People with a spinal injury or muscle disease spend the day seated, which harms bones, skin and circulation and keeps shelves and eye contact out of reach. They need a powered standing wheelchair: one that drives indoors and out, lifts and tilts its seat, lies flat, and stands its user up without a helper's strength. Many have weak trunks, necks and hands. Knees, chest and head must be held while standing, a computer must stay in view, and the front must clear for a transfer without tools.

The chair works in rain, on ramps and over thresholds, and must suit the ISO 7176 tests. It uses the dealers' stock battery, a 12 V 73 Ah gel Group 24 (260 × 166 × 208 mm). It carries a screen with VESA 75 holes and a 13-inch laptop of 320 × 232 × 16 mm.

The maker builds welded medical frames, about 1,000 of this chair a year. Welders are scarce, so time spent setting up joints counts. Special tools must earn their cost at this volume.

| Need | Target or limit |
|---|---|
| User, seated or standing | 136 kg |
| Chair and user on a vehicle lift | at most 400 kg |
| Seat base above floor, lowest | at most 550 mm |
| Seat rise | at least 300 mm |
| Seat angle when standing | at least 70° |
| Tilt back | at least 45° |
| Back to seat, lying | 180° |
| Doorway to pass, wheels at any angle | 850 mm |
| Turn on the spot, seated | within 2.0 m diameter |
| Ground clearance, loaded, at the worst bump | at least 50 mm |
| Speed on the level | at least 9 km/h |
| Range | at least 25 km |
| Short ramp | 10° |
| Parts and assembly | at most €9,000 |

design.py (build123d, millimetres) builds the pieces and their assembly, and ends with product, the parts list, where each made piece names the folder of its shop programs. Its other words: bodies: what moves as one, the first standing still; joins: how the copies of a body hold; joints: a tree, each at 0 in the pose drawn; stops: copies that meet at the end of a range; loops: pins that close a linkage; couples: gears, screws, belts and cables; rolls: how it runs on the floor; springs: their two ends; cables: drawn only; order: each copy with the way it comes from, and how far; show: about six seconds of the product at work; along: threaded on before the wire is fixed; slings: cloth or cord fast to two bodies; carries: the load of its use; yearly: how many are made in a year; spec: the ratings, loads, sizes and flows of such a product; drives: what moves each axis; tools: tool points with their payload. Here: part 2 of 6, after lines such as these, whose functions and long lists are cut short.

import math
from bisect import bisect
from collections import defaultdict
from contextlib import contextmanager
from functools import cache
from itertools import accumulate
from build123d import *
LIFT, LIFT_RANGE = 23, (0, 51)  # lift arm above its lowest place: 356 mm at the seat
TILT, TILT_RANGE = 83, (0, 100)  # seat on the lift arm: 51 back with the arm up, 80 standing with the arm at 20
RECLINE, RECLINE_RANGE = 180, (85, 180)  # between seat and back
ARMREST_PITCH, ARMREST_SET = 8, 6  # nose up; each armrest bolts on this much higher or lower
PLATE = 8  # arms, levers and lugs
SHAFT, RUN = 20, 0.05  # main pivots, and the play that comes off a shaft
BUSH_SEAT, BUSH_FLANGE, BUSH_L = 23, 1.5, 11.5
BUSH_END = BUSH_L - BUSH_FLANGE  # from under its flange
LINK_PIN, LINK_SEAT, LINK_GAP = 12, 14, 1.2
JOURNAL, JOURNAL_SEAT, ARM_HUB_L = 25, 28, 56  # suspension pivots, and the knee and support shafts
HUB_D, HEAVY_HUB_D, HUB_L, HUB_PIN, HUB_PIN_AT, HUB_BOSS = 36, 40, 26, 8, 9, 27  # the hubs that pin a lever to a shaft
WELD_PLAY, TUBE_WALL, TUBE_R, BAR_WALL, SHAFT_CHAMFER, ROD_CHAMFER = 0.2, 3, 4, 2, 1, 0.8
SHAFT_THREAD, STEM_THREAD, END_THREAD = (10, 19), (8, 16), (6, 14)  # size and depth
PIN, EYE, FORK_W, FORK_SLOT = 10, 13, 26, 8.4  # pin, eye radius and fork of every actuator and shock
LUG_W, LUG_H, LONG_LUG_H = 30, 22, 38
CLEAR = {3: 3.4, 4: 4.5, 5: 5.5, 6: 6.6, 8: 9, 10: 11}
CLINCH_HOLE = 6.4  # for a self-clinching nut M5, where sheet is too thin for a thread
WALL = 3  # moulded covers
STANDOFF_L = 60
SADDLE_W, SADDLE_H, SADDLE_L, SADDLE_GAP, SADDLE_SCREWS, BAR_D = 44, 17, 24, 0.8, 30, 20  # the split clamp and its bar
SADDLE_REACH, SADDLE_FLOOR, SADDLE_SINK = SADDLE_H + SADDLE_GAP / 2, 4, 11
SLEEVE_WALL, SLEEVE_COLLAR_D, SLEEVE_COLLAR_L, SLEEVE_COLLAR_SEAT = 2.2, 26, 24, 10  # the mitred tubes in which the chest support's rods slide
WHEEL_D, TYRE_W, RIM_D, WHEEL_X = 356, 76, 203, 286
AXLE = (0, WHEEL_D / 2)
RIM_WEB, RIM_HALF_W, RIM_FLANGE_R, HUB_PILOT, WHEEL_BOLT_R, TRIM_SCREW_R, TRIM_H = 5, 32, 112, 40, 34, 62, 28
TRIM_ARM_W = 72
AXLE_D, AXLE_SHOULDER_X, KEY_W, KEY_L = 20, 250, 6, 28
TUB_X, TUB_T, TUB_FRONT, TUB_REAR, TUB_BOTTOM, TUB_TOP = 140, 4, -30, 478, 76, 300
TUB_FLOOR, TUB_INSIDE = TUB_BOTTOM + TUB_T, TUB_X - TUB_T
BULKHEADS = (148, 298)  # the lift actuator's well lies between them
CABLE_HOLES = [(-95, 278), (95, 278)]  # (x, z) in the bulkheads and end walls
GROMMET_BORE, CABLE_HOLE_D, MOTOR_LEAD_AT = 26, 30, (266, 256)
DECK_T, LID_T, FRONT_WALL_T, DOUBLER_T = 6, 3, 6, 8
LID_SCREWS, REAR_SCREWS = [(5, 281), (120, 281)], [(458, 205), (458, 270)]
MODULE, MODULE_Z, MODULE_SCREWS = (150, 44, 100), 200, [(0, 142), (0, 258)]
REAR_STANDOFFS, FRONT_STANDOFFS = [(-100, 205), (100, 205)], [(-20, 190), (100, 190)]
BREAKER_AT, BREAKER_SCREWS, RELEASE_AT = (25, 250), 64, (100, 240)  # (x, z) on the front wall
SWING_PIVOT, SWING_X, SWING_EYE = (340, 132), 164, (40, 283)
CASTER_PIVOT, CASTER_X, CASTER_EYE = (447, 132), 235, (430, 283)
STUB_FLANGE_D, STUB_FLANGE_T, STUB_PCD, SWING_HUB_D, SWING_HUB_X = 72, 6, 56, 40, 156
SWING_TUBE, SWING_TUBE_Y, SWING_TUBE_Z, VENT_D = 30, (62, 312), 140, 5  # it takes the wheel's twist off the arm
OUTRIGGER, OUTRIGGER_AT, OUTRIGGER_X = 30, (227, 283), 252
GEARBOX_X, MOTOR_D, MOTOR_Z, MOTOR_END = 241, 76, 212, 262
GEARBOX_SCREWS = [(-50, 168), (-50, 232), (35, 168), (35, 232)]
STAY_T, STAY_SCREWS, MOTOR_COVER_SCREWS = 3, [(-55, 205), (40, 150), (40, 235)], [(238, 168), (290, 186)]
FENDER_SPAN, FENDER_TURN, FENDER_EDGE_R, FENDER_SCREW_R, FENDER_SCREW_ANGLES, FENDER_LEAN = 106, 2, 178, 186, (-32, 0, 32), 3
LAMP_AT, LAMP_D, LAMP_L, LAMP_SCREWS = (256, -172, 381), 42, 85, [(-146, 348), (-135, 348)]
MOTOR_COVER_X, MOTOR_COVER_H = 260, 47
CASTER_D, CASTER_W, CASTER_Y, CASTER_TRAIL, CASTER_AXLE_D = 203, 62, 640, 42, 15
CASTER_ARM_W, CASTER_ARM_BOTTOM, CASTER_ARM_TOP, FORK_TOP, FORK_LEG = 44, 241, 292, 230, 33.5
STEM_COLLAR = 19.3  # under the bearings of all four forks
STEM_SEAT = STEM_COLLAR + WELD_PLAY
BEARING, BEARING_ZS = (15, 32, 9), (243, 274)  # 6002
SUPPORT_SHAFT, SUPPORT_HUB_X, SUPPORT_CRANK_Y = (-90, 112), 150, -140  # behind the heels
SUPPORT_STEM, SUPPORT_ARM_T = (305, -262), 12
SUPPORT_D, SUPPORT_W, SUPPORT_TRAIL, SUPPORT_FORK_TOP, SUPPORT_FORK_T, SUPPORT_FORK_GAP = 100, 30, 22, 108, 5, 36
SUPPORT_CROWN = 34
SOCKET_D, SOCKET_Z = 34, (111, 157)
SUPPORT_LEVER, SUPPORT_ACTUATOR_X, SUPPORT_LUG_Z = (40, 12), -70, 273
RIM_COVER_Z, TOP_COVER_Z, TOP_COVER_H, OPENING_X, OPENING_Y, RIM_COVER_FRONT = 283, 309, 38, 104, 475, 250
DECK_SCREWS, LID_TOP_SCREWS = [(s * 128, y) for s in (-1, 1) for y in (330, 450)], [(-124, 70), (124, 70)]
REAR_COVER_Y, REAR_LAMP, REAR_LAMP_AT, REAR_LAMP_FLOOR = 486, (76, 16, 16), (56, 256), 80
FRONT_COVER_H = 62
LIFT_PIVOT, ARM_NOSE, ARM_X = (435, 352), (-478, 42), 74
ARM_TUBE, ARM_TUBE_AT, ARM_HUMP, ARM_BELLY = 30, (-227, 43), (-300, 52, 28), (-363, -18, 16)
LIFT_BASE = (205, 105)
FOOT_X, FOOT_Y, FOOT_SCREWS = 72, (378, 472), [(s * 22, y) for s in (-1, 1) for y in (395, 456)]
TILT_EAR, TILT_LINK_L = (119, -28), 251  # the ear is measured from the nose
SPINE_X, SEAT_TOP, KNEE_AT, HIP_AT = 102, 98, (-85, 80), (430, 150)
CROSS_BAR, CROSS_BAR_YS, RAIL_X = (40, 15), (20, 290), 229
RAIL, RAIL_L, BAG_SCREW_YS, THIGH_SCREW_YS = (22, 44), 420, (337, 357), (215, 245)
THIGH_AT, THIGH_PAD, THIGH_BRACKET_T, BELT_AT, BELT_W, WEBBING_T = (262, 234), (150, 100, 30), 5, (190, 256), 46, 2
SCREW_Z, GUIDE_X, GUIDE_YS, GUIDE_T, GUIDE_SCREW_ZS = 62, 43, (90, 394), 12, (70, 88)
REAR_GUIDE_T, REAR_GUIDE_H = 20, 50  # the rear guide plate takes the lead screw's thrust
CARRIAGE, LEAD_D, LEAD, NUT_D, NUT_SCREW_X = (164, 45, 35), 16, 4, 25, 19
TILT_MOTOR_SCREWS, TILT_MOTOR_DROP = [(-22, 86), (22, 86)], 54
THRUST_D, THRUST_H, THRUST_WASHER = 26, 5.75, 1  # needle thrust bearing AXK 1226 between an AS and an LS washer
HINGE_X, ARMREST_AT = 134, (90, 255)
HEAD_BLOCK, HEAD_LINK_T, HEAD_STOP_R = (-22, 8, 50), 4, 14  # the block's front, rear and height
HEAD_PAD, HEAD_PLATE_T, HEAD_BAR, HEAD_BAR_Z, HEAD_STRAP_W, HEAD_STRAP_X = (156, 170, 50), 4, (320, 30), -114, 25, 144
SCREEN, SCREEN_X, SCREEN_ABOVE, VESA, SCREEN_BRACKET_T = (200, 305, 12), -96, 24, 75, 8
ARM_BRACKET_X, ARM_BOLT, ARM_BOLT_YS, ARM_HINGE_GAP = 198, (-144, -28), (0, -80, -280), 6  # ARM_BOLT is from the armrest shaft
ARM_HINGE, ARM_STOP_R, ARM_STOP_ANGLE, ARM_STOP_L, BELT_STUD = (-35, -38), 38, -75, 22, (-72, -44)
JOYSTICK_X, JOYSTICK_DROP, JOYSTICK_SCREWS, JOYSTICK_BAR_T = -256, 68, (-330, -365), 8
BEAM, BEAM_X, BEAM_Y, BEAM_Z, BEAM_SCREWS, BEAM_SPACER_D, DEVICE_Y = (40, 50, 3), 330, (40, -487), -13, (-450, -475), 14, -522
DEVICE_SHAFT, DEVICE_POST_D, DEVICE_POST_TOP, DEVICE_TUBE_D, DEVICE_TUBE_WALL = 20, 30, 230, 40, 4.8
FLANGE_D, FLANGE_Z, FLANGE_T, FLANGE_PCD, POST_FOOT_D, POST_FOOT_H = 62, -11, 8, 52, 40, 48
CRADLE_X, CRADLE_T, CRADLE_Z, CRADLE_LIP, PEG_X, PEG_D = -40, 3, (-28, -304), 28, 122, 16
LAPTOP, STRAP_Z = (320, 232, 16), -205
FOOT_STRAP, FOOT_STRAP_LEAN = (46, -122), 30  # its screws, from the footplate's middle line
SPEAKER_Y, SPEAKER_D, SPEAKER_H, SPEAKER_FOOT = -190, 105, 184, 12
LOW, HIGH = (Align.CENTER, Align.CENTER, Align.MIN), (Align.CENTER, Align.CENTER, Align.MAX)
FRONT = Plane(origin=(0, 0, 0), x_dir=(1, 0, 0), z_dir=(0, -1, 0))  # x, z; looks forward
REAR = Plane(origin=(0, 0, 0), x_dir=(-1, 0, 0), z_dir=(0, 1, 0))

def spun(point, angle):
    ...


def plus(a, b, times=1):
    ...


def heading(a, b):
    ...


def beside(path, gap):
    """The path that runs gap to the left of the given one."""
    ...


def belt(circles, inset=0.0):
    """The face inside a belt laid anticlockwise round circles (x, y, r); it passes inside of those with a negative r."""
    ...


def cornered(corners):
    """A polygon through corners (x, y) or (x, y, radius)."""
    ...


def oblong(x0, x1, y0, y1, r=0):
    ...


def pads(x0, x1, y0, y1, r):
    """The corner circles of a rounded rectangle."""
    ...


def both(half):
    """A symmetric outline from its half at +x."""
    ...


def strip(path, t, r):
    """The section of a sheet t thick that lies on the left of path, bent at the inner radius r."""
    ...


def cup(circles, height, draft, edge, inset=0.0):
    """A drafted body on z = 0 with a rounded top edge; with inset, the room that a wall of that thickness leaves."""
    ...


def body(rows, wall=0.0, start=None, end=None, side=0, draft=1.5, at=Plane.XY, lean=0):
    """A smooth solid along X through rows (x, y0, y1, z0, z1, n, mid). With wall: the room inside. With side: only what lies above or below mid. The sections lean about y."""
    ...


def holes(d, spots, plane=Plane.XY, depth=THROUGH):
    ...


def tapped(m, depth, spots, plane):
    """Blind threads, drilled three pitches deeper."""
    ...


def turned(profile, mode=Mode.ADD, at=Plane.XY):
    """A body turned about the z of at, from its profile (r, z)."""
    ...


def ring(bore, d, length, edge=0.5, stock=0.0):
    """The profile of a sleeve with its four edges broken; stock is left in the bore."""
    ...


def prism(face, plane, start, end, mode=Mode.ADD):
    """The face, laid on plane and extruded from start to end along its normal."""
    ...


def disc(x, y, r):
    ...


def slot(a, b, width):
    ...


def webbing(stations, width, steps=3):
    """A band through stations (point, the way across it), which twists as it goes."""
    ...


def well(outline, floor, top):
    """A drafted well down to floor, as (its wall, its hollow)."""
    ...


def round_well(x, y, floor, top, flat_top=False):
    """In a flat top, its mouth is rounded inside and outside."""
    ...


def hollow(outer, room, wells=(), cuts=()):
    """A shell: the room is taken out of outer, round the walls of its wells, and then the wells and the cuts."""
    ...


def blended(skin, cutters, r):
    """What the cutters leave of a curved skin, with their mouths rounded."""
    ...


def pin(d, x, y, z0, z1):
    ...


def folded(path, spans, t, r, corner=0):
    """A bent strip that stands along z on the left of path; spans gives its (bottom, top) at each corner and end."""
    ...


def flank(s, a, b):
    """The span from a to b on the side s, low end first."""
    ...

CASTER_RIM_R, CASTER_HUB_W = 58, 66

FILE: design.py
@cache
def make_caster_tyre():
    r, w = CASTER_D / 2, CASTER_W / 2
    half = [(CASTER_RIM_R, w - 5), (68, w, 8), (r - 2, w - 2, 20), (r - 1, 9), (r - 4, 8.5), (r - 4, 6), (r, 5.5)]
    with BuildPart() as tyre:
        turned(half + [(p[0], -p[1], *p[2:]) for p in reversed(half)])
    return tyre.part


@cache
def make_caster_hub():
    """With its two sealed bearings."""
    w = CASTER_HUB_W / 2
    half = [(CASTER_AXLE_D / 2, w), (16, w), (18, w - 6), (CASTER_RIM_R - 8, w - 4), (CASTER_RIM_R, w - 7)]
    with BuildPart() as hub:
        turned(half + [(x, -z) for x, z in reversed(half)])
        for k in range(3):
            window = belt([(*spun(c[:2], 120 * k), c[2]) for c in ((28, 0, 7), (37, -17, 5), (37, 17, 5))])
            for s in (-1, 1):
                prism(window, Plane.XY, *flank(s, 8, w), Mode.SUBTRACT)
    return hub.part


@cache
def make_support_wheel():
    r, w, hub = SUPPORT_D / 2, SUPPORT_W / 2, SUPPORT_FORK_GAP / 2 - 0.3
    half = [(4.05, hub), (8, hub), (13, w - 3), (14, 4), (r - 15, 4), (r - 14, w), (r, w, 11)]
    with BuildPart() as wheel:
        turned(half + [(p[0], -p[1], *p[2:]) for p in reversed(half)])
        with PolarLocations(24, 3):
            Box(26, 7, SUPPORT_W - 8)
    return wheel.part


INDICATOR_D = 11.6


@cache
def make_lamp(s):
    """A finned LED lamp with its indicator and foot, in the chair's frame."""
    x, y, z = LAMP_AT
    r, axis = LAMP_D / 2, Plane((s * x, y, z), z_dir=(0, 1, 0))
    fins = [p for k in range(6) for p in ((r, 24 + 9 * k), (r - 3, 24 + 9 * k), (r - 3, 28 + 9 * k), (r, 28 + 9 * k))]
    with BuildPart() as lamp:
        turned([(0, 4), (r - 3, 4), (r - 3, 0), (r, 0), *fins, (r, LAMP_L, 8), (0, LAMP_L)], at=axis)
        prism(disc(s * x, z - r - 6, 10), FRONT, -y - 20, -y - 4)
        holes(INDICATOR_D, [(s * x, z - r - 6)], FRONT.offset(-y - 4), 3)
        prism(oblong(y + 18, y + 43, z - r - 19, z - r + 5, 3), Plane.YZ, *flank(s, GEARBOX_X + STAY_T, x + 4))
        holes(5, LAMP_SCREWS, Plane.YZ.offset(s * (GEARBOX_X + STAY_T)), 11)
    return lamp.part


@cache
def make_lamp_reflector():
    with BuildPart() as reflector:
        turned([(0, -4), (LAMP_D / 2 - 3, -4), (LAMP_D / 2 - 3, -1), (6, -3), (0, -3)])
    return reflector.part


@cache
def make_lamp_lens():
    """Looks along z."""
    with BuildPart() as lens:
        turned([(0, -3), (6, -3), (LAMP_D / 2 - 3, -1), (LAMP_D / 2 - 3, 1), (14, 3), (12, 1.5), (7, 1.5), (5, 4), (0, 4.5)])
    return lens.part


@cache
def make_indicator_lens():
    with BuildPart() as lens:
        turned([(0, -3), (INDICATOR_D / 2, -3), (INDICATOR_D / 2, 5, 4), (0, 5)])
    return lens.part


# ================================================================ bought units of the seat
SCREW_END = GUIDE_YS[1] - GUIDE_YS[0]  # the rear guide plate, from the front one
DRIVE_FLAT = 1.5


def d_section(d):
    with BuildSketch() as flatted:
        Circle(d / 2)
        with Locations((0, d - DRIVE_FLAT)):
            Rectangle(d, d, mode=Mode.SUBTRACT)
    return flatted.sketch.face()


@cache
def make_lead_screw():
    """Tr16 x 4 between two shoulders and journals, with a flatted end behind."""
    r, front, rear, end = (LINK_PIN - RUN) / 2, GUIDE_T + THRUST_H + RUN, SCREW_END - THRUST_H - RUN, SCREW_END + REAR_GUIDE_T
    with BuildPart() as screw:
        turned([(0, 0), (r - 1, 0), (r, 1), (r, front), (LEAD_D / 2, front), (LEAD_D / 2, rear), (r, rear), (r, end + 19), (r - 1, end + 20), (0, end + 20)])
        prism(oblong(-r, r, r - DRIVE_FLAT, 2 * r), Plane.XY, end - 1, end + 20, Mode.SUBTRACT)
    return screw.part


@cache
def make_lead_nut():
    with BuildPart() as nut:
        extrude(slot((-NUT_SCREW_X + 9, 0), (NUT_SCREW_X - 9, 0), 31), 8)
        Cylinder(NUT_D / 2 - 0.02, 34, align=HIGH)
        Hole(LEAD_D / 2 + RUN)
        holes(CLEAR[5], [(-NUT_SCREW_X, 0), (NUT_SCREW_X, 0)])
    return nut.part


@cache
def make_tilt_motor():
    """Its face lies on z = 0, which looks forward; y is the seat's up."""
    with BuildPart() as case:
        add(cup([(0, -TILT_MOTOR_DROP, 30), (14, 16, 18), (-14, 16, 18)], 36, 3, 10).moved(Rot(0, 180, 0)))
        turned([(0, -1), (28, -1), (28, 84, 10), (0, 84)], at=Plane((0, -TILT_MOTOR_DROP, 0)))
        holes(24 + RUN, [(0, 0)], depth=24.1)
        holes(30, [(0, 0)], Plane.XY.offset(-14), 4.1)
        holes(6, [(x, z - SCREW_Z) for x, z in TILT_MOTOR_SCREWS], depth=12)
    return case.part


@cache
def make_tilt_motor_output():
    """The worm wheel's hub."""
    with BuildPart() as hub:
        turned([(0, -0.5), (12, -0.5), (12, -10), (14.9, -10), (14.9, -18), (12, -18), (12, -24), (0, -24)])
        prism(d_section(LINK_PIN - RUN), Plane.XY, -21, 0, Mode.SUBTRACT)
    return hub.part


JOYSTICK_ROWS = [(0, -33, 33, 0, 38, (3, 6)), (40, -36, 36, 0, 41, (3, 6)), (85, -39, 39, 0, 44, (3, 6)), (125, -41, 41, 18, 58, 4), (175, -42, 42, 58, 92, 5), (225, -40, 40, 98, 116, 5)]
JOYSTICK_REAR, JOYSTICK_KNOB, JOYSTICK_FOOT = -298, 80, 4
JOYSTICK_SLOPE = Plane((0, -150, 37), x_dir=(1, 0, 0), z_dir=(0, -0.63, -0.78))  # the underside of the display


@cache
def make_joystick():
    """The console; it stands on z = 0 and reaches along -y."""
    with BuildPart() as console:
        add(body(JOYSTICK_ROWS, start=(10, "flat"), end=(6, "flat"), draft=0, at=Plane((0, 0, 0), x_dir=(0, -1, 0))))
        extrude(oblong(-12, 12, -76, -22, 5).moved(Pos(0, 0, -JOYSTICK_FOOT)), 8)
        bellows = [p for k, r in enumerate((21, 17, 13)) for p in ((r, 44 + 8 * k), (r - 7, 48 + 8 * k))]
        turned([(0, 30), (21, 30), *bellows, (5, 72), (9, 84), (10, 100, 7), (0, 104)], at=Plane((0, -JOYSTICK_KNOB, 0)))
        holes(5, [(0, y - JOYSTICK_REAR) for y in JOYSTICK_SCREWS], Plane.XY.offset(-JOYSTICK_FOOT), 10)
        holes(20, [(0, -14)], JOYSTICK_SLOPE, 9)  # charging socket
        holes(3, [plus((0, 16), spun((8, 0), 60 * k)) for k in range(6)], JOYSTICK_SLOPE, 4)  # horn
        holes(6, [(0, 46), (0, 60)], JOYSTICK_SLOPE, 6)  # switch jacks
    return console.part


@cache
def make_charging_socket():
    """Three-pin XLR insert."""
    with BuildPart() as socket:
        Cylinder(10, 8, align=LOW)
        holes(2.6, [spun((4.5, 0), 120 * k + 90) for k in range(3)], Plane.XY.offset(8), 6)
    return socket.part


@cache
def make_swivel_motor():
    """The device arm's worm gearmotor, about its output shaft; its spigot plugs into the beam."""
    w, h, wall = BEAM
    back, top = BEAM_Y[1] - DEVICE_Y, FLANGE_Z - FLANGE_T - 1
    with BuildPart() as case:
        prism(oblong(-24, 24, -27, back, 8), Plane.XY, BEAM_Z - h / 2 - 26, top)
        prism(oblong(-w / 2, w / 2, BEAM_Z - h / 2, BEAM_Z + h / 2, 4), FRONT, -back, 3 - back)
        prism(oblong(wall + 0.2 - w / 2, w / 2 - wall - 0.2, BEAM_Z + wall + 0.2 - h / 2, BEAM_Z + h / 2 - wall - 0.2, 2), FRONT, -back - 48, -back)
        turned([(0, 0), (17, 0), (17, 135, 10), (0, 135)], at=Plane((0, 0, BEAM_Z - h / 2 - 19), z_dir=(0, 1, 0)))
        holes(DEVICE_SHAFT + RUN, [(0, 0)], Plane.XY.offset(top), 36.1)
        holes(30, [(0, 0)], Plane.XY.offset(top - 18), 4.1)
        holes(6, [(y - DEVICE_Y, BEAM_Z) for y in BEAM_SCREWS], Plane.YZ.offset(w / 2 - wall), 14)
    return case.part


FLANGE_SCREWS = [spun((FLANGE_PCD / 2, 0), 45 + 90 * k) for k in range(4)]


@cache
def make_swivel_shaft():
    """With its output flange."""
    r, under = DEVICE_SHAFT / 2 - 0.01, FLANGE_Z - FLANGE_T
    with BuildPart() as shaft:
        turned([(0, under - 37), (r, under - 37), (r, under - 23), (14.9, under - 23), (14.9, under - 15), (r, under - 15), (r, under), (FLANGE_D / 2, under, 1), (FLANGE_D / 2, FLANGE_Z), (0, FLANGE_Z)])
        holes(5, FLANGE_SCREWS)
    return shaft.part


@cache
def make_spirit_level():
    """Its back lies on z = 0."""
    with BuildPart() as level:
        extrude(oblong(-17, 17, -7, 7, 2), 4)
        turned([(0, -14), (5, -14, 2), (5, 14, 2), (0, 14)], at=Plane((0, 0, 5.5), z_dir=(1, 0, 0)))
    return level.part


@cache
def make_cradle_peg():
    with BuildPart() as peg:
        turned([(0, 0), (PEG_D / 2, 0), (PEG_D / 2, 20, 2), (0, 20)])
        holes(5, [(0, 0)], depth=9)
    return peg.part


@cache
def make_laptop():
    """Folded back as a tablet: the keys lie on z = 0."""
    w, h, t = LAPTOP
    with BuildPart() as laptop:
        extrude(oblong(-w / 2, w / 2, -h / 2, h / 2, 8), t)
        fillet(laptop.edges().group_by(Axis.Z)[0], 3.5)
        with Locations((0, -50, 0)):
            with GridLocations(19.5, 19, 15, 6):
                Box(16, 15.5, 1.6, mode=Mode.SUBTRACT)
        prism(oblong(10 - w / 2, w / 2 - 10, 18 - h / 2, h / 2 - 12), Plane.XY, t - 0.5, t, Mode.SUBTRACT)
        prism(oblong(-h / 2 + 38, -h / 2 + 50, 4, 12, 2), Plane.YZ, -w / 2 - 24, -w / 2)  # its plugs
        prism(oblong(-h / 2 + 22, -h / 2 + 38, 3, 13, 3), Plane.YZ, w / 2, w / 2 + 24)
    return laptop.part


@cache
def make_screen():
    """VESA 75 on its back, which lies on z = 0; the origin is the pattern's middle."""
    w, h, t = SCREEN
    top = SCREEN_ABOVE + VESA / 2 + 25
    with BuildPart() as screen:
        extrude(oblong(-w / 2, w / 2, top - h, top, 5), t)
        prism(oblong(7 - w / 2, w / 2 - 12, top - h + 6, top - 6), Plane.XY, t - 0.6, t, Mode.SUBTRACT)
        holes(4, [(a * VESA / 2, b * VESA / 2) for a in (-1, 1) for b in (-1, 1)], depth=7)
    return screen.part


@cache
def make_speaker():
    r, foot = SPEAKER_D / 2, SPEAKER_FOOT
    side = lambda z: r - 0.065 * z
    bands = [p for z in (16, 84, SPEAKER_H - 22) for p in ((side(z), foot + z), (side(z) - 1, foot + z + 0.6), (side(z + 1.2), foot + z + 1.2))]
    with BuildPart() as speaker:
        turned([(0, 0), (15, 0), (15, foot - 6), (30, foot - 6), (30, foot), (r, foot, 10), *bands, (side(SPEAKER_H), foot + SPEAKER_H, 5), (0, foot + SPEAKER_H)])
        holes(6, [(0, 0)], depth=13)
    return speaker.part


KNOB_STUD = 25


@cache
def make_knob():
    """An oval knob on an M8 stud, whose tip lies on z = 0."""
    with BuildPart() as knob:
        Cylinder(4, KNOB_STUD + 1, align=LOW)
        add(cup([(-6, 0, 16), (6, 0, 16)], 16, 4, 6).moved(Pos(0, 0, KNOB_STUD)))
    return knob.part


@cache
def make_foot_strap():
    """Webbing from both screws, and a broad pad on the instep."""
    x, top, lean = FOOT_STRAP[0] + 11, 112, Plane(Rot(FOOT_STRAP_LEAN, 0, 0) * FRONT.location)
    with BuildPart() as strap:
        prism(strip([(x, -14), (x, top, 52), (-x, top, 52), (-x, -14)], WEBBING_T, 4), lean, -19, 19)
        split(bisect_by=Plane.XY)
        with BuildPart(mode=Mode.PRIVATE) as pad:
            prism(strip([(x - 1, 44), (x - 1, top - 1, 42), (1 - x, top - 1, 42), (1 - x, 44)], 9, 4), lean, -40, 40)
            fillet(pad.edges().filter_by(lambda edge: abs(lean.to_local_coords(edge @ 0.5).Z) > 39.9), 4)
        add(pad.part)
        prism(cornered([(-22, top - 4), (-4, top - 1), (62, top + 10), (62, top + 12.5), (-4, top + 4), (-22, top + 4)]), lean, -14, 14)  # loop and hook-and-loop tail
        for s in (-1, 1):
            extrude(oblong(*flank(s, x - 22, x - 1), -19, 19), WEBBING_T)
        holes(CLEAR[5], [(s * FOOT_STRAP[0], 0) for s in (-1, 1)], depth=5)
    return strap.part


@cache
def make_laptop_strap():
    """Round the cradle and the laptop."""
    w, depth = LAPTOP[0] / 2, CRADLE_T + LAPTOP[2]
    with BuildPart() as strap:
        extrude(oblong(-w - 1.5, w + 1.5, -1.5, depth + 1.5, 1.5), 11, both=True)
        extrude(oblong(-w, w, 0, depth), 11, both=True, mode=Mode.SUBTRACT)
        extrude(oblong(-25, 35, -9, -1, 2), 14, both=True)  # buckle
    return strap.part


BELT_WAYS = {1: (-20, 200, 165), -1: (35, 336, 130)}  # the angle at which it leaves the seat, the height of its slack, and its angle at the stud


def belt_half(s):
    """Bolted to the thigh support; unbuckled, it hangs by its end from a stud on the armrest's bracket. In the seat's frame."""
    low, high, t, (leaves, slack, arrives) = RAIL_X + RAIL[0] + THIGH_BRACKET_T, ARM_BRACKET_X + HUB_L - PLATE, WEBBING_T + 1, BELT_WAYS[s]
    stud = plus(plus(HIP_AT, spun(ARMREST_AT, 90 - RECLINE)), spun(plus(ARM_BOLT, BELT_STUD), LIFT - TILT - ARMREST_PITCH))
    first = [((low + out, *plus(BELT_AT, spun((run, 0), leaves))), (0, *spun((0, 1), leaves))) for out, run in ((t / 2, 14), (5, 36))]
    last = [((high - t / 2, *plus(stud, spun((run, 0), arrives))), (0, *spun((0, -1), arrives))) for run in (50, 20)]
    twist = (s - 1) / 2
    middle = [((low + 6, 280, (BELT_AT[1] + 3 * slack) / 4), (0.3 * twist, 0, 1)), ((low + 4, 355, slack), (twist, 0, 1)), ((low - 20, 430, slack), (twist, 0, 1))]
    with BuildPart() as half:
        add(webbing(first + middle + last, BELT_W))
        prism(disc(*BELT_AT, BELT_W / 2 + 2), Plane.YZ, low, low + t)  # the end fitting
        prism(oblong(-14, 40, -26, 26, 8).moved(Pos(*stud) * Rot(0, 0, arrives)), Plane.YZ, high - t, high)  # the tongue, or the buckle's plate
        if s < 0:
            prism(oblong(10, 40, -26, 26, 8).moved(Pos(*stud) * Rot(0, 0, arrives)), Plane.YZ, high - 14, high)
        holes(CLEAR[6], [BELT_AT, stud], Plane.YZ)
        if s < 0:
            mirror(about=Plane.YZ, mode=Mode.REPLACE)
    return half.part


@cache
def make_left_belt_half():
    return belt_half(1)


@cache
def make_right_belt_half():
    return belt_half(-1)


@cache
def make_head_strap():
    """The forehead strap, laid back over the pad; both ends are screwed to the cross bar."""
    x, y, z, top = HEAD_STRAP_X, HEAD_BLOCK[0] + (WEBBING_T + 1) / 2, HEAD_BAR_Z, HEAD_PAD[1] / 2 + 6
    half = [((x, y, z + 12), (1, 0, 0)), ((x + 3, y + 1, z + 36), (1, 0.1, 0)), ((x + 8, y + 8, z + 80), (1, 0.8, 0)), ((x - 16, y + 14, top - 46), (0.3, 1, 0)), ((x - 66, y + 14, top - 8), (0, 1, 0))]
    stations = [*half, ((0, y + 12, top + 2), (0, 1, 0)), *(((-p[0], *p[1:]), (-a[0], *a[1:])) for p, a in reversed(half))]
    with BuildPart() as strap:
        add(webbing(stations, HEAD_STRAP_W))
        for s in (-1, 1):
            prism(oblong(s * x - 15, s * x + 15, z - 12, z + 20, 3), FRONT, -HEAD_BLOCK[0] - WEBBING_T - 1, -HEAD_BLOCK[0])
        prism(cornered([(-130, top - 18), (-66, top - 8), (-66, top + 12), (-126, top)]), FRONT, -y - 15, -y - 13)  # its tail
        holes(CLEAR[5], [(s * x, z) for s in (-1, 1)], FRONT)
    return strap.part


ARM_BAG_ROWS = [(16, -70, 130, 4, 22, 6), (60, -78, 122, 3, 34, 6), (120, -92, 108, 3, 38, 6), (178, -104, 94, 6, 30, 5)]
SEAT_BAG_ROWS = [(8, -84, 30, 8, 46, 4), (50, -80, 50, 6, 72, 4), (110, -72, 64, 8, 88, 4), (168, -68, 62, 22, 92, 3.5), (214, -28, 60, 40, 84, 3), (254, 22, 60, 48, 70, 2.6)]


@cache
def make_arm_bag():
    """It hangs down along x and bulges along z; y looks forward."""
    with BuildPart() as bag:
        add(body(ARM_BAG_ROWS, start=(5, "flat"), end=(8, "flat"), draft=0))
        with BuildPart(mode=Mode.PRIVATE) as flap:
            prism(strip([(12, 2), (12, 27), (60, 40), (140, 47)], 3, 8), FRONT, -140, 110)
            extrude(cornered([(0, -68), (138, -100, 24), (138, 108, 24), (0, 137)]), 60, mode=Mode.INTERSECT)
        add(flap.part)
        extrude(oblong(-11, 60, -18, 18 - ARM_BOLT_YS[1], 6), 4)
        holes(CLEAR[8], [(0, -y) for y in ARM_BOLT_YS[:2]], depth=5)
    return bag.part


@cache
def make_seat_bag():
    """With its flap, and its carrying strap hanging along the rail."""
    along_rail = lambda y, z: spun((-z, BAG_SCREW_YS[0] - y), LIFT - TILT)
    with BuildPart() as bag:
        add(body(SEAT_BAG_ROWS, start=(8, "flat"), end=(14, "dome"), draft=0))
        with BuildPart(mode=Mode.PRIVATE) as flap:
            prism(strip([(4, 1), (4, 50), (44, 78), (96, 114)], 3, 14), FRONT, -80, 120)
            extrude(cornered([(-2, -92), (78, -104, 8), (94, 50, 10), (-2, 34)]), 130, mode=Mode.INTERSECT)
        add(flap.part)
        extrude(oblong(-27, 55, -30, 14, 6), 2)
        prism(oblong(25, 49, -24, 8), Plane.XY, 2, 24)
        add(webbing([((*along_rail(y, z), out), (1, 0, 1)) for y, z, out in ((300, -26, 24), (240, -2, 22), (150, 12, 16), (60, 16, 14), (10, 24, 13))], 25))
        holes(CLEAR[6], [along_rail(y, 0) for y in BAG_SCREW_YS], depth=3)
    return bag.part


# ================================================================ made pieces that several joints share; flat ones lie on z = 0 with x to the rear and y up
ORIGIN = (0, 0)


def hub_blank(bore, d, stock=0.0):
    with BuildPart() as hub:
        turned(ring(bore, d, HUB_L, stock=stock))
    return hub.part


def pinned_hub(bore, d):
    with BuildPart() as hub:
        add(hub_blank(bore, d))
        holes(HUB_PIN, [(0, HUB_PIN_AT)], Plane.YZ)
    return hub.part


@cache
def make_lever_hub():
    return pinned_hub(SHAFT, HUB_D)


@cache
def make_heavy_hub():
    return pinned_hub(JOURNAL, HEAVY_HUB_D)


def shaft_between(start, end, pins=(), threads=False, d=SHAFT):
    """A pivot shaft along z, with cross holes for its hubs or with both ends tapped."""
    with BuildPart() as shaft:
        with Locations((0, 0, start)):
            Cylinder((d - RUN) / 2, end - start, align=LOW)
        chamfer(shaft.edges().filter_by(GeomType.CIRCLE), SHAFT_CHAMFER)
        if pins:
            holes(HUB_PIN, [(0, z) for z in pins], Plane.YZ)
        for z in (start, end) if threads else ():
            tapped(*SHAFT_THREAD, [ORIGIN], Plane.XY.offset(z))
    return shaft.part


def lever_to(tip, tip_holes, d, tip_r=EYE, hub=HUB_D):
    with BuildPart() as lever:
        extrude(belt([(0, 0, HUB_BOSS), (*tip, tip_r)]), PLATE)
        holes(hub + WELD_PLAY, [ORIGIN])
        holes(d, tip_holes)
    return lever.part


def lug_of(height):
    with BuildPart() as lug:
        extrude(cornered([(-LUG_W / 2, 0), (LUG_W / 2, 0), (EYE - 0.5, height + EYE - 1, 11), (0.5 - EYE, height + EYE - 1, 11)]), PLATE)
        holes(PIN, [(0, height)])
    return lug.part


@cache
def make_lug():
    return lug_of(LUG_H)


@cache
def make_long_lug():
    return lug_of(LONG_LUG_H)


def box_section(w, h, wall, r=TUBE_R):
    return Face(oblong(-w / 2, w / 2, -h / 2, h / 2, r).outer_wire(), [oblong(wall - w / 2, w / 2 - wall, wall - h / 2, h / 2 - wall, r - wall).outer_wire()])


def round_section(d, wall):
    return Face(disc(0, 0, d / 2).outer_wire(), [disc(0, 0, d / 2 - wall).outer_wire()])


def mitred_tube(length, both_ends=False):
    """Along z from z = 0; the mitres leave it shortest toward +x."""
    r = BAR_D
    with BuildPart() as tube:
        prism(round_section(BAR_D, SLEEVE_WALL), Plane.XY, -r, length + r * both_ends)
        prism(cornered([(-r, -r), (r, r), (r, length - r * both_ends), (-r, length + r * both_ends)]), FRONT, -r, r, Mode.INTERSECT)
    return tube.part


def saddle(d):
    """Half of a split clamp, cut from a profile."""
    with BuildPart() as half:
        extrude(oblong(-SADDLE_W / 2, SADDLE_W / 2, 0, SADDLE_H, 1.5), SADDLE_L / 2, both=True)
        holes(BAR_D, [(0, SADDLE_REACH)])
        holes(d, [(s * SADDLE_SCREWS / 2, 0) for s in (-1, 1)], FRONT)
    return half.part


@cache
def make_clamp_cap():
    return saddle(CLEAR[6])


@cache
def make_clamp_seat():
    """One screw under the bar holds it."""
    with BuildPart() as seat:
        add(saddle(6))
        holes(CLEAR[6], [ORIGIN], FRONT)
        holes(SADDLE_SINK, [ORIGIN], REAR.offset(SADDLE_H), SADDLE_H - SADDLE_FLOOR)
    return seat.part


# ================================================================ chassis
STUB_HOLES = [spun((STUB_PCD / 2, 0), 45 + 90 * k) for k in range(4)]
STUB_SCREWS = [plus(pivot, hole) for pivot in (SWING_PIVOT, CASTER_PIVOT) for hole in STUB_HOLES]
BREAKER_HOLES = [(BREAKER_AT[0], BREAKER_AT[1] + s * BREAKER_SCREWS / 2) for s in (-1, 1)]
RELEASE_HOLE = (RELEASE_AT[0], RELEASE_AT[1] - 15)


@cache
def make_chassis_tub():
    with BuildPart() as tub:
        prism(strip([(-TUB_X, TUB_TOP), (-TUB_X, TUB_BOTTOM), (TUB_X, TUB_BOTTOM), (TUB_X, TUB_TOP)], TUB_T, 5), FRONT, -TUB_REAR, -TUB_FRONT)
        holes(CLEAR[8], STUB_SCREWS, Plane.YZ)
        holes(CLEAR[5], LID_SCREWS + REAR_SCREWS, Plane.YZ)
        holes(CABLE_HOLE_D, [MOTOR_LEAD_AT], Plane.YZ)
    return tub.part


def cross_wall(t, threads):
    with BuildPart() as wall:
        extrude(cornered(both([(TUB_INSIDE - 7, TUB_FLOOR), (TUB_INSIDE, TUB_FLOOR + 7), (TUB_INSIDE, TUB_TOP)])), t)
        holes(CABLE_HOLE_D, CABLE_HOLES)
        if threads:
            holes(5, threads)
    return wall.part


@cache
def make_bulkhead():
    return cross_wall(TUB_T, [])

@cache
def make_front_wall():
    return cross_wall(FRONT_WALL_T, FRONT_STANDOFFS + BREAKER_HOLES + [RELEASE_HOLE])


@cache
def make_deck():
    with BuildPart() as deck:
        extrude(oblong(-TUB_X, TUB_X, BULKHEADS[1], TUB_REAR, 3), DECK_T)
        holes(CLEAR[8], FOOT_SCREWS)
        holes(5, DECK_SCREWS)
    return deck.part


@cache
def make_deck_doubler():
    """It carries the lift foot's threads and leads their pull to the tub's sides."""
    with BuildPart() as doubler:
        extrude(oblong(-120, 120, *FOOT_Y, 8), DOUBLER_T)
        holes(8, FOOT_SCREWS)
    return doubler.part


@cache
def make_well_doubler():
    """It backs the outrigger from one bulkhead to the other."""
    with BuildPart() as doubler:
        extrude(oblong(BULKHEADS[0] + TUB_T, BULKHEADS[1], MOTOR_LEAD_AT[1], TUB_TOP - 1, 1), DOUBLER_T)
        holes(CABLE_HOLE_D + 10, [MOTOR_LEAD_AT])
    return doubler.part


@cache
def make_side_doubler():
    """It carries the threads of both stub pins."""
    with BuildPart() as doubler:
        extrude(slot(SWING_PIVOT, CASTER_PIVOT, STUB_FLANGE_D + 4), DOUBLER_T)
        holes(8, STUB_SCREWS)
    return doubler.part


@cache
def make_shaft_lug():
    """The support shaft's bearing, with the front tie-down eye."""
    with BuildPart() as lug:
        extrude(belt([(*SUPPORT_SHAFT, 21), (10, 100, 12), (10, 150, 12), (-48, 178, 17), (-76, 178, 17)]), PLATE)
        holes(JOURNAL_SEAT, [SUPPORT_SHAFT])
        extrude(slot((-76, 178), (-52, 178), 17), PLATE, mode=Mode.SUBTRACT)
    return lug.part


@cache
def make_tie_down():
    with BuildPart() as eye:
        extrude(cornered([(0, -23), (52, -23, 20), (52, 23, 20), (0, 23)]), PLATE)
        holes(26, [(28, 0)])
    return eye.part


@cache
def make_outrigger():
    with BuildPart() as tube:
        extrude(box_section(OUTRIGGER, OUTRIGGER, TUBE_WALL), OUTRIGGER_X - TUB_X)
    return tube.part


@cache
def make_lift_rib():
    """The lift actuator's foot, across the well."""
    (y, z), front, rear = LIFT_BASE, BULKHEADS[0] + TUB_T, BULKHEADS[1]
    with BuildPart() as rib:
        extrude(cornered([(front, TUB_FLOOR), (rear, TUB_FLOOR), (rear, z + 5), (y + 14, z + 5, 4), (y + 7, z + 12, 8), (y - 7, z + 12, 8), (y - 14, z + 5, 4), (front, z + 5)]), PLATE)
        holes(PIN, [LIFT_BASE])
    return rib.part


@cache
def make_battery_lid():
    x = TUB_INSIDE
    with BuildPart() as lid:
        prism(strip([(x, TUB_TOP - 32), (x, TUB_TOP), (-x, TUB_TOP), (-x, TUB_TOP - 32)], LID_T, 3), FRONT, 1 - BULKHEADS[0], -TUB_FRONT - FRONT_WALL_T - 1)
        holes(CLINCH_HOLE, LID_SCREWS, Plane.YZ)
        holes(CLINCH_HOLE, LID_TOP_SCREWS)
    return lid.part


REAR_PLATE_Y = TUB_REAR + LID_T


@cache
def make_rear_plate():
    x = TUB_INSIDE
    with BuildPart() as plate:
        prism(strip([(x, TUB_REAR - 36), (x, REAR_PLATE_Y), (-x, REAR_PLATE_Y), (-x, TUB_REAR - 36)], LID_T, 3), Plane.XY, TUB_FLOOR + 6, TUB_TOP - 1)
        holes(CLINCH_HOLE, REAR_SCREWS, Plane.YZ)
        holes(CLINCH_HOLE, MODULE_SCREWS + REAR_STANDOFFS, FRONT)
        holes(CABLE_HOLE_D, CABLE_HOLES, FRONT)
    return plate.part


@cache
def make_battery_pad():
    with BuildPart() as pad:
        extrude(oblong(-50, 50, -35, 35, 6), 12)
    return pad.part


STUB_X = TUB_X + DOUBLER_T
JOURNAL_L = ARM_HUB_L + 2 * BUSH_FLANGE + 0.3


def stub_for(hub_x):
    shoulder, r, flange = hub_x - BUSH_FLANGE - STUB_X, (JOURNAL - RUN) / 2, STUB_FLANGE_D / 2
    end = shoulder + JOURNAL_L
    with BuildPart() as stub:
        turned([(0, 0), (flange - 0.5, 0), (flange, 0.5), (flange, STUB_FLANGE_T - 0.5), (flange - 0.5, STUB_FLANGE_T), (18, STUB_FLANGE_T), (18, shoulder), (r, shoulder), (r, end - 1), (r - 1, end), (0, end)])
        holes(CLEAR[8], STUB_HOLES)
        tapped(*SHAFT_THREAD, [ORIGIN], Plane.XY.offset(end))
    return stub.part


@cache
def make_swing_stub():
    return stub_for(SWING_HUB_X)


@cache
def make_caster_stub():
    return stub_for(CASTER_X - ARM_HUB_L / 2)


# ================================================================ covers of the base: each is drawn with its rim on z = 0
RIM_PLAN = [(112, 200, 86), (112, 462, 86), (0, 400, 192), (-112, 462, 86), (-112, 200, 86)]
TOP_ROWS = [(y, -w, w, -h, h, 2.6, 0) for y, w, h in ((16, 150, 20), (70, 168, 30), (200, 174, TOP_COVER_H), (420, 176, TOP_COVER_H), (485, 164, 33), (530, 118, 24), (556, 62, 15))]
SHUT_OFF = 4  # where cavity and core close on each other
REAR_ROWS = [(z, -w, w, -d, d, 2.6, 0) for z, w, d in ((92, 122, 46), (130, 146, 68), (200, 166, 88), (279, 178, 101))]
MOTOR_COVER_PLAN = [(228, 150, 38), (300, 168, 38), (298, 225, 38), (262, 282, 38), (205, 285, 38), (*AXLE, -190)]


def rim_cover_cuts():
    top = TOP_COVER_Z - RIM_COVER_Z + 2
    opening = cornered(both([(210, 100), (210, RIM_COVER_FRONT), (OPENING_X, RIM_COVER_FRONT, 6), (OPENING_X, OPENING_Y, 20)]))
    return [Solid.extrude_taper(opening.moved(Pos(0, 0, -2)), Vector(0, 0, top + 2), SHUT_OFF), *(pin(CLEAR[5], *spot, -2, top) for spot in DECK_SCREWS)]


@cache
def make_rim_cover():
    shape = (RIM_PLAN, TOP_COVER_Z - RIM_COVER_Z, 12, 18)
    with BuildPart() as cover:
        hollow(cup(*shape), cup(*shape, WALL), cuts=rim_cover_cuts())
    return cover.part


def top_cover_cuts():
    return [pin(CLEAR[5], *spot, -2, WALL + 2) for spot in DECK_SCREWS + LID_TOP_SCREWS]


def top_cover_skin(wall=0.0):
    """Its tail is cut off at a draft."""
    tail = Plane((0, TOP_ROWS[-1][0] - 3 - wall, 0), z_dir=(0, *spun((1, 0), 8)))
    return body(TOP_ROWS, wall, start=(8, "flat"), end=(10, "dome"), side=1, draft=4, at=Plane((0, 0, 0), x_dir=(0, 1, 0))).split(tail, Keep.BOTTOM)


def make_top_cover():
    """A dome, with a walled opening for the lift arm that runs out at the front."""
    (wall, opening), mouth = (well(pads(-OPENING_X - 2, OPENING_X + 2, *ends, 20), -5, TOP_COVER_H + 1) for ends in ((30, OPENING_Y + 2), (-60, 100)))
    wells = [round_well(*spot, WALL, TOP_COVER_H + WALL) for spot in DECK_SCREWS + LID_TOP_SCREWS]
    with BuildPart() as cover:
        hollow(blended(top_cover_skin(), [opening], WALL), blended(top_cover_skin(WALL), [wall], WALL / 2), [mouth, *wells], top_cover_cuts())
    return cover.part


def notch(x0, x1, y0, y1, top):
    """A drafted cut that is open to a cover's rim."""
    return Solid.extrude_taper(oblong(x0, x1, y0, y1).moved(Pos(0, 0, -2)), Vector(0, 0, top + 2), SHUT_OFF)


def front_cover_cuts():
    (x, z), lever = BREAKER_AT, RELEASE_AT[0]
    return [notch(SUPPORT_ACTUATOR_X - 25, SUPPORT_ACTUATOR_X + 25, 138, 168, 48), notch(lever - 13, lever + 13, 287, 316, 46), notch(x - 17, x + 17, z - 12, z + 18, FRONT_COVER_H + 2),
            *(pin(CLEAR[5], *spot, FRONT_COVER_H - 8, FRONT_COVER_H + 2) for spot in FRONT_STANDOFFS)]


@cache
def make_front_cover():
    shape = (pads(-134, 134, 150, 304, 22), FRONT_COVER_H, 4, 14)
    with BuildPart() as cover:
        hollow(cup(*shape), cup(*shape, WALL), cuts=front_cover_cuts())
    return cover.part


REAR_FLOOR = REAR_PLATE_Y + STANDOFF_L + WALL - REAR_COVER_Y
REAR_LAMPS = [(REAR_LAMP_AT[1], s * REAR_LAMP_AT[0]) for s in (-1, 1)]


def rear_cover_cuts():
    return [*(pin(CLEAR[5], z, x, REAR_FLOOR - 8, REAR_FLOOR + 2) for x, z in REAR_STANDOFFS), *(pin(CLEAR[5], z, x * k, REAR_LAMP_FLOOR - 8, REAR_LAMP_FLOOR + 2) for z, x in REAR_LAMPS for k in (1, 0.5))]


def rear_cover_skin(wall=0.0):
    return body(REAR_ROWS, wall, start=(12, "flat"), side=1, lean=1.5)


@cache
def make_rear_cover():
    """x is up and y is across."""
    w, h, _ = REAR_LAMP
    wells = [round_well(z, x, REAR_FLOOR, 105) for x, z in REAR_STANDOFFS]
    wells += [well(pads(z - h / 2 - 0.5, z + h / 2 + 0.5, x - w / 2 - 0.5, x + w / 2 + 0.5, 7), REAR_LAMP_FLOOR, 105) for z, x in REAR_LAMPS]
    walls, insides = zip(*wells)
    with BuildPart() as cover:
        hollow(blended(rear_cover_skin(), insides, WALL), blended(rear_cover_skin(WALL), walls, WALL / 2), cuts=rear_cover_cuts())
    return cover.part


def motor_cover_cuts(s):
    return [pin(CLEAR[5], s * y, z, MOTOR_COVER_H - 8, MOTOR_COVER_H + 2) for y, z in MOTOR_COVER_SCREWS]


def motor_cover(s):
    shape = (MOTOR_COVER_PLAN, MOTOR_COVER_H, 20, 24)
    with BuildPart() as cover:
        hollow(cup(*shape), cup(*shape, WALL), cuts=motor_cover_cuts(1))
        prism(slot((222, 214), (292, 208), 18), Plane.XY, MOTOR_COVER_H - 0.8, MOTOR_COVER_H + 1, Mode.SUBTRACT)  # badge recess
        if s < 0:
            mirror(about=Plane.YZ, mode=Mode.REPLACE)
    return cover.part


@cache
def make_left_motor_cover():
    return motor_cover(1)


@cache
def make_right_motor_cover():
    return motor_cover(-1)


FENDER_LINE = [(80, 190), (77, 199, 6), (42, 205, 110), (0, 198, 3), (0, FENDER_EDGE_R)]
FENDER_T = 2.5
FENDER_HOLES = [spun((0, FENDER_SCREW_R), angle) for angle in FENDER_SCREW_ANGLES]


def round_the_wheel(face, span):
    """A section swept about the wheel's axle, which leans so that the fender's flat side has draft."""
    lean = Rot(0, FENDER_LEAN, 0)
    return Solid.revolve(lean * Rot(-span / 2, 0, 0) * FRONT.location * face, span, Axis.X.located(lean))


def fender_shell():
    return round_the_wheel(strip(FENDER_LINE, FENDER_T, 3), FENDER_SPAN)


def fender_moulding():
    """Both ends are rounded, and the flange stops short of them."""
    w = FENDER_LINE[0][0]
    corners = cornered([(-30, 20), (-30, -22), (7, -22, 3), (13, -1, 12), (w - 8, -1, 28), (w + 10, -54), (w + 30, -54), (w + 30, 20)])
    with BuildPart() as fender:
        add(fender_shell())
        for s in (-1, 1):
            tip = Rot(0, FENDER_LEAN, 0) * Rot(-s * FENDER_SPAN / 2, 0, 0) * Rot(90 - 90 * s, 0, 0)
            prism(corners, Plane(tip), *flank(s, 140, 230), Mode.SUBTRACT)
    return fender.part


def make_fender():
    with BuildPart() as fender:
        add(fender_moulding())
        holes(CLEAR[5], FENDER_HOLES, Plane(Rot(0, FENDER_LEAN, 0) * Plane.YZ.location), 5)
    return fender.part


# ================================================================ drive swing arms and wheels
@cache
def make_swing_arm():
    with BuildPart() as arm:
        extrude(belt([(-55, 160, 15), (0, 150, 25), (*SWING_PIVOT, 30), (85, 212, -27), (*SWING_EYE, EYE - 1), (-55, 235, 15)]), PLATE)
        holes(SWING_HUB_D + WELD_PLAY, [SWING_PIVOT])
        holes(CLEAR[8], GEARBOX_SCREWS)
        holes(PIN, [SWING_EYE])
    return arm.part


@cache
def make_swing_tube():
    with BuildPart() as tube:
        prism(box_section(SWING_TUBE, SWING_TUBE, TUBE_WALL), Plane.XY, *SWING_TUBE_Y)
    return tube.part


@cache
def make_tube_end():
    """It closes the swing tube; the hole vents the weld."""
    half = SWING_TUBE / 2
    with BuildPart() as end:
        extrude(oblong(-half, half, -half, half, TUBE_R), TUBE_WALL)
        holes(VENT_D, [ORIGIN])
    return end.part


@cache
def make_swing_hub():
    with BuildPart() as hub:
        turned(ring(JOURNAL_SEAT, SWING_HUB_D, ARM_HUB_L))
    return hub.part


FENDER_SCREWS = [plus(AXLE, spun(hole, FENDER_TURN)) for hole in FENDER_HOLES]


@cache
def make_fender_stay():
    """It carries fender, lamp and motor cover."""
    rear, top, _ = FENDER_SCREWS
    with BuildPart() as stay:
        extrude(belt([(-45, 160, 18), (45, 148, 14), (290, 178, 20), (130, 262, -52), (*rear, 9), (*top, 9), (-85, 385, -28), (*LAMP_SCREWS[0], 9), (-134, 266, -52), (-62, 205, 12)]), STAY_T)
        holes(44, [AXLE])
        extrude(cornered([(-50, 255, 10), (45, 262, 10), (62, 320, 10), (-5, 340, 20), (-62, 322, 10)]), STAY_T, mode=Mode.SUBTRACT)
        holes(CLEAR[6], STAY_SCREWS)
        holes(CLEAR[5], LAMP_SCREWS + FENDER_SCREWS)
        holes(CLINCH_HOLE, MOTOR_COVER_SCREWS)
    return stay.part


WHEEL_BOLTS = [spun((WHEEL_BOLT_R, 0), 30 + 60 * k) for k in range(6)]
TRIM_SCREWS = [spun((TRIM_SCREW_R, 0), 120 * k) for k in range(3)]
HUB_FLANGE_Z = WHEEL_X - RIM_WEB - AXLE_SHOULDER_X
KEYWAY_TO = AXLE_D / 2 + 2.8


@cache
def make_wheel_hub():
    a, b, flange, end = AXLE_D / 2, HUB_PILOT / 2 - RUN, HUB_FLANGE_Z, HUB_FLANGE_Z + 2 * RIM_WEB
    with BuildPart() as hub:
        turned([(a + 0.5, 0), (b - 1, 0), (b, 1), (b, flange - 10), (43.5, flange - 10), (44, flange - 9.5), (44, flange - 0.5), (43.5, flange), (b, flange), (b, end - 1), (b - 1, end), (a + 0.5, end), (a, end - 0.5), (a, 0.5)])
        extrude(oblong(0, KEYWAY_TO, -KEY_W / 2, KEY_W / 2), end, mode=Mode.SUBTRACT)
        holes(8, WHEEL_BOLTS)
    return hub.part


RIM_PARTING = RIM_HALF_W - 4


def rim_half_cuts():
    """The three windows between the spokes, the middle and the bolt holes."""
    windows = [belt([(*spun(c[:2], 60 + 120 * k), c[2]) for c in ((60, 0, 8), (76, -27, 9), (68, 0, 22), (76, 27, 9))]) for k in range(3)]
    return [*(Solid.extrude_taper(w.moved(Pos(0, 0, -1)), Vector(0, 0, RIM_WEB + 2), 2) for w in windows),
            Solid.make_cone(HUB_PILOT / 2 + 0.15, HUB_PILOT / 2, RIM_WEB + 2, Plane((0, 0, -1))), *(pin(CLEAR[8], *spot, -1, RIM_WEB + 1) for spot in WHEEL_BOLTS)]


def rim_half_casting():
    r = RIM_D / 2
    with BuildPart() as rim:
        turned([(0, 0), (r - 0.6, 0, 2), (r, RIM_PARTING, 0.8), (RIM_FLANGE_R, RIM_PARTING), (RIM_FLANGE_R - 0.3, RIM_HALF_W, 2), (r - 3.6, RIM_HALF_W, 4), (r - 4.6, RIM_WEB, 2), (0, RIM_WEB)])
        for cutter in rim_half_cuts():
            add(cutter, mode=Mode.SUBTRACT)
        extrude(oblong(RIM_FLANGE_R - 1, RIM_FLANGE_R + 1, -20, 20), RIM_HALF_W, mode=Mode.SUBTRACT)  # a flat for the gate
    return rim.part


@cache
def make_rim_half():
    """The rim is split, for the 3.00-8 tyre."""
    with BuildPart() as rim:
        add(rim_half_casting())
        holes(5, TRIM_SCREWS)
    return rim.part


def spoke_trim_cuts():
    return [pin(CLEAR[5], *spot, -2, WALL + 2) for spot in TRIM_SCREWS]


@cache
def make_spoke_trim():
    side = TRIM_ARM_W / 2
    plan = [(*spun(c[:2], 120 * k), c[2]) for k in range(3) for c in ((77, 12 - side, 12), (77, side - 12, 12), (*spun(((side + 20) / math.sin(math.radians(60)), 0), 60), -20))]
    with BuildPart() as trim:
        hollow(cup(plan, TRIM_H, 3, 5), cup(plan, TRIM_H, 3, 5, WALL), [round_well(*spot, WALL, TRIM_H, True) for spot in TRIM_SCREWS], spoke_trim_cuts())
    return trim.part


@cache
def make_spoke_chevron():
    """It lies along the facing edges of two arms; x points between them."""
    side, slant = TRIM_ARM_W / 2, math.sin(math.radians(60))
    tips = [(*spun(point, -60), 3) for point in ((87, 9), (84, side))]
    with BuildPart() as chevron:
        extrude(cornered([(15 / slant, 0, 8), *tips, (side / slant, 0, 20), *((x, -y, r) for x, y, r in reversed(tips))]), 2)
    return chevron.part


# ================================================================ rear casters
CASTER_AXLE = (CASTER_TRAIL, CASTER_D / 2)
CASTER_ARM_PLAN = [(*CASTER_PIVOT, 30), (540, CASTER_ARM_BOTTOM - 28, -28), (CASTER_Y + 24, CASTER_ARM_BOTTOM + 10, 10), (CASTER_Y + 24, CASTER_ARM_TOP - 10, 10), (478, CASTER_ARM_TOP - 20, 20), (410, 190, 14)]
STEM_HOLE, BEARING_SEAT, STEM_BOSS = 25, BEARING[1] - 0.02, CASTER_ARM_W / 2 + 1


def caster_arm_casting(stock=0.0):
    """As poured; stock stands on the hub's faces."""
    with BuildPart() as arm:
        add(cup(CASTER_ARM_PLAN, CASTER_ARM_W / 2, 2, 4))
        add(cup([(*CASTER_EYE, EYE - 1), (462, 258, 12), (476, 278, 10)], PLATE / 2 - 0.2, 2, 0))
        turned([(0, 0), (25, 0), (24, ARM_HUB_L / 2 + stock), (0, ARM_HUB_L / 2 + stock)], at=Plane((*CASTER_PIVOT, 0)))
        mirror(about=Plane.XY)
        prism(cornered([(CASTER_Y, -30), (CASTER_Y + 40, -30), (CASTER_Y + 40, 30), (CASTER_Y, 30), (CASTER_Y, STEM_BOSS),
                        (CASTER_Y + STEM_BOSS, STEM_BOSS, STEM_BOSS), (CASTER_Y + STEM_BOSS, -STEM_BOSS, STEM_BOSS), (CASTER_Y, -STEM_BOSS)]),
              FRONT, -CASTER_ARM_TOP - 5, 5 - CASTER_ARM_BOTTOM, Mode.SUBTRACT)
    return arm.part


@cache
def make_caster_arm():
    with BuildPart() as arm:
        add(caster_arm_casting())
        holes(JOURNAL_SEAT, [CASTER_PIVOT])
        holes(PIN, [CASTER_EYE])
        holes(BEARING_SEAT, [(CASTER_Y, 0)], FRONT.offset(-CASTER_ARM_BOTTOM), BEARING_ZS[1] + BEARING[2] - CASTER_ARM_BOTTOM)
        holes(STEM_HOLE, [(CASTER_Y, 0)], FRONT.offset(-CASTER_ARM_TOP), 12)
    return arm.part


@cache
def make_caster_trim():
    with BuildPart() as trim:
        extrude(cornered([(405, 188, 4), (428, 172, 4), (494, 258, 10), (606, 264, 4), (618, 285, 4), (472, 285, 16)]), 2)
    return trim.part


def caster_fork(s):
    x = -FORK_LEG - PLATE
    with BuildPart() as fork_leg:
        prism(strip([(22, FORK_TOP), (x, FORK_TOP), (x, 80)], PLATE, 12), FRONT, -70, 30)
        prism(cornered([(-22, 240), (-22, 190, 30), (28, 84, 14), (60, 84, 14), (60, 110, 20), (40, 190, 30), (40, 240)]), Plane.YZ, -50, 50, Mode.INTERSECT)
        holes(STEM_SEAT, [ORIGIN], Plane.XY.offset(FORK_TOP), 10)
        holes(CASTER_AXLE_D + WELD_PLAY, [CASTER_AXLE], Plane.YZ)
        if s < 0:
            mirror(about=Plane.YZ, mode=Mode.REPLACE)
    return fork_leg.part


@cache
def make_left_caster_fork():
    return caster_fork(1)


@cache
def make_right_caster_fork():
    return caster_fork(-1)


def headed_stem(steps, end_thread=STEM_THREAD):
    """A head under z = 0, then steps (diameter, top); the end is tapped."""
    profile, z = [(0, -3), (11.5, -3), (12, -2.5), (12, 0)], 0
    for d, top in steps:
        profile, z = profile + [(d / 2, z), (d / 2, top)], top
    with BuildPart() as stem:
        turned(profile[:-1] + [(d / 2, z - 0.5), (d / 2 - 0.5, z), (0, z)])
        tapped(*end_thread, [ORIGIN], Plane.XY.offset(z))
    return stem.part


@cache
def make_caster_stem():
    foot = FORK_TOP - PLATE
    return headed_stem([(STEM_COLLAR, BEARING_ZS[0] - foot), (BEARING[0], BEARING_ZS[1] + BEARING[2] - 0.3 - foot)], SHAFT_THREAD)


CASTER_AXLE_L = PLATE + FORK_LEG + CASTER_HUB_W / 2 + 0.3


@cache
def make_caster_axle():
    return headed_stem([(CASTER_AXLE_D - RUN, CASTER_AXLE_L)])


# ================================================================ support wheels
SUPPORT_AXLE = (SUPPORT_TRAIL, SUPPORT_D / 2)
SUPPORT_ARM_X = SUPPORT_HUB_X + HUB_L - SUPPORT_ARM_T
SUPPORT_LEVER_HUB_X = SUPPORT_ACTUATOR_X + PLATE / 2 - HUB_L
SUPPORT_STEM_TOP = SOCKET_Z[1] + 1.3


@cache
def make_support_shaft():
    x = SUPPORT_HUB_X + HUB_L
    return shaft_between(-x, x, [-SUPPORT_HUB_X - HUB_PIN_AT, SUPPORT_LEVER_HUB_X + HUB_PIN_AT, SUPPORT_HUB_X + HUB_PIN_AT], d=JOURNAL)


@cache
def make_support_lever():
    return lever_to(SUPPORT_LEVER, [SUPPORT_LEVER], PIN, EYE - 1, HEAVY_HUB_D)


def support_arm(s):
    x, (y, z) = SUPPORT_ARM_X + SUPPORT_ARM_T / 2, SUPPORT_SHAFT
    corner, root = (x, SUPPORT_CRANK_Y), (z - 15, z + HUB_BOSS)
    middle = [(x, y), corner, plus(SUPPORT_STEM, spun((-SOCKET_D / 2, 0), heading(corner, SUPPORT_STEM)))]
    with BuildPart() as arm:
        folded(beside(middle, -SUPPORT_ARM_T / 2), [root, root, (SOCKET_Z[0] + 1, SOCKET_Z[1] - 8)], SUPPORT_ARM_T, 18)
        prism(disc(y, z, HUB_BOSS), Plane.YZ, SUPPORT_ARM_X, SUPPORT_ARM_X + SUPPORT_ARM_T)
        holes(HEAVY_HUB_D + WELD_PLAY, [SUPPORT_SHAFT], Plane.YZ)
        if s < 0:
            mirror(about=Plane.YZ, mode=Mode.REPLACE)
    return arm.part


@cache
def make_left_support_arm():
    return support_arm(1)


@cache
def make_right_support_arm():
    return support_arm(-1)


@cache
def make_support_socket():
    with BuildPart() as socket:
        turned(ring(LINK_SEAT, SOCKET_D, SOCKET_Z[1] - SOCKET_Z[0]))
    return socket.part


@cache
def make_support_crown():
    """The fork is welded from a crown and two cheeks."""
    with BuildPart() as crown:
        extrude(oblong(-SUPPORT_FORK_GAP / 2, SUPPORT_FORK_GAP / 2, -SUPPORT_CROWN / 2, SUPPORT_CROWN / 2), SUPPORT_FORK_T)
        holes(STEM_SEAT, [ORIGIN])
    return crown.part


@cache
def make_support_cheek():
    y, top = SUPPORT_CROWN / 2, SUPPORT_FORK_TOP
    with BuildPart() as cheek:
        extrude(cornered([(-y, top, 1), (-y, 92, 10), (12, 38, 9), (34, 38, 9), (34, 60, 10), (y, 92, 10), (y, top, 1)]), SUPPORT_FORK_T)
        holes(8.4, [SUPPORT_AXLE])
    return cheek.part


@cache
def make_support_stem():
    foot = SUPPORT_FORK_TOP - SUPPORT_FORK_T
    return headed_stem([(STEM_COLLAR, SOCKET_Z[0] - 1 - foot), (LINK_PIN - RUN, SUPPORT_STEM_TOP - foot)])


# ================================================================ lift arm and tilt drive
DECK_TOP = TUB_TOP + DECK_T
ARM_EAR, ARM_HEEL, ARM_TIP = plus(ARM_NOSE, TILT_EAR), (0, 0, 24), (*ARM_NOSE, HUB_BOSS)
NOSE_HUB_X = ARM_X + HUB_L
LATTICE_L, NOSE_PLATE_L = 125, 85


@cache
def make_lift_foot():
    y, z = LIFT_PIVOT
    with BuildPart() as foot:
        prism(strip([(-FOOT_X, z + 30), (-FOOT_X, DECK_TOP), (FOOT_X, DECK_TOP), (FOOT_X, z + 30)], PLATE, 12), FRONT, -FOOT_Y[1], -FOOT_Y[0])
        prism(cornered([(FOOT_Y[0], TUB_TOP), (FOOT_Y[1], TUB_TOP), (FOOT_Y[1], z - 18, 10), (y + 14, z + 22, 18), (y - 14, z + 22, 18), (FOOT_Y[0], z - 18, 10)]), Plane.YZ, -80, 80, Mode.INTERSECT)
        holes(SHAFT, [LIFT_PIVOT], Plane.YZ)
        holes(CLEAR[8], FOOT_SCREWS)
    return foot.part


LIFT_SHAFT_X = ARM_X + BUSH_END + 0.3


@cache
def make_lift_shaft():
    return shaft_between(-LIFT_SHAFT_X, LIFT_SHAFT_X, threads=True)


@cache
def make_lift_arm():
    with BuildPart() as arm:
        extrude(belt([ARM_TIP, ARM_BELLY, ARM_HEEL, ARM_HUMP]), PLATE)
        holes(BUSH_SEAT, [ORIGIN])
        holes(HUB_D + WELD_PLAY, [ARM_NOSE])
        holes(10, [ARM_EAR])
    return arm.part


@cache
def make_arm_tube():
    with BuildPart() as tube:
        extrude(box_section(ARM_TUBE, ARM_TUBE, TUBE_WALL), ARM_X, both=True)
    return tube.part
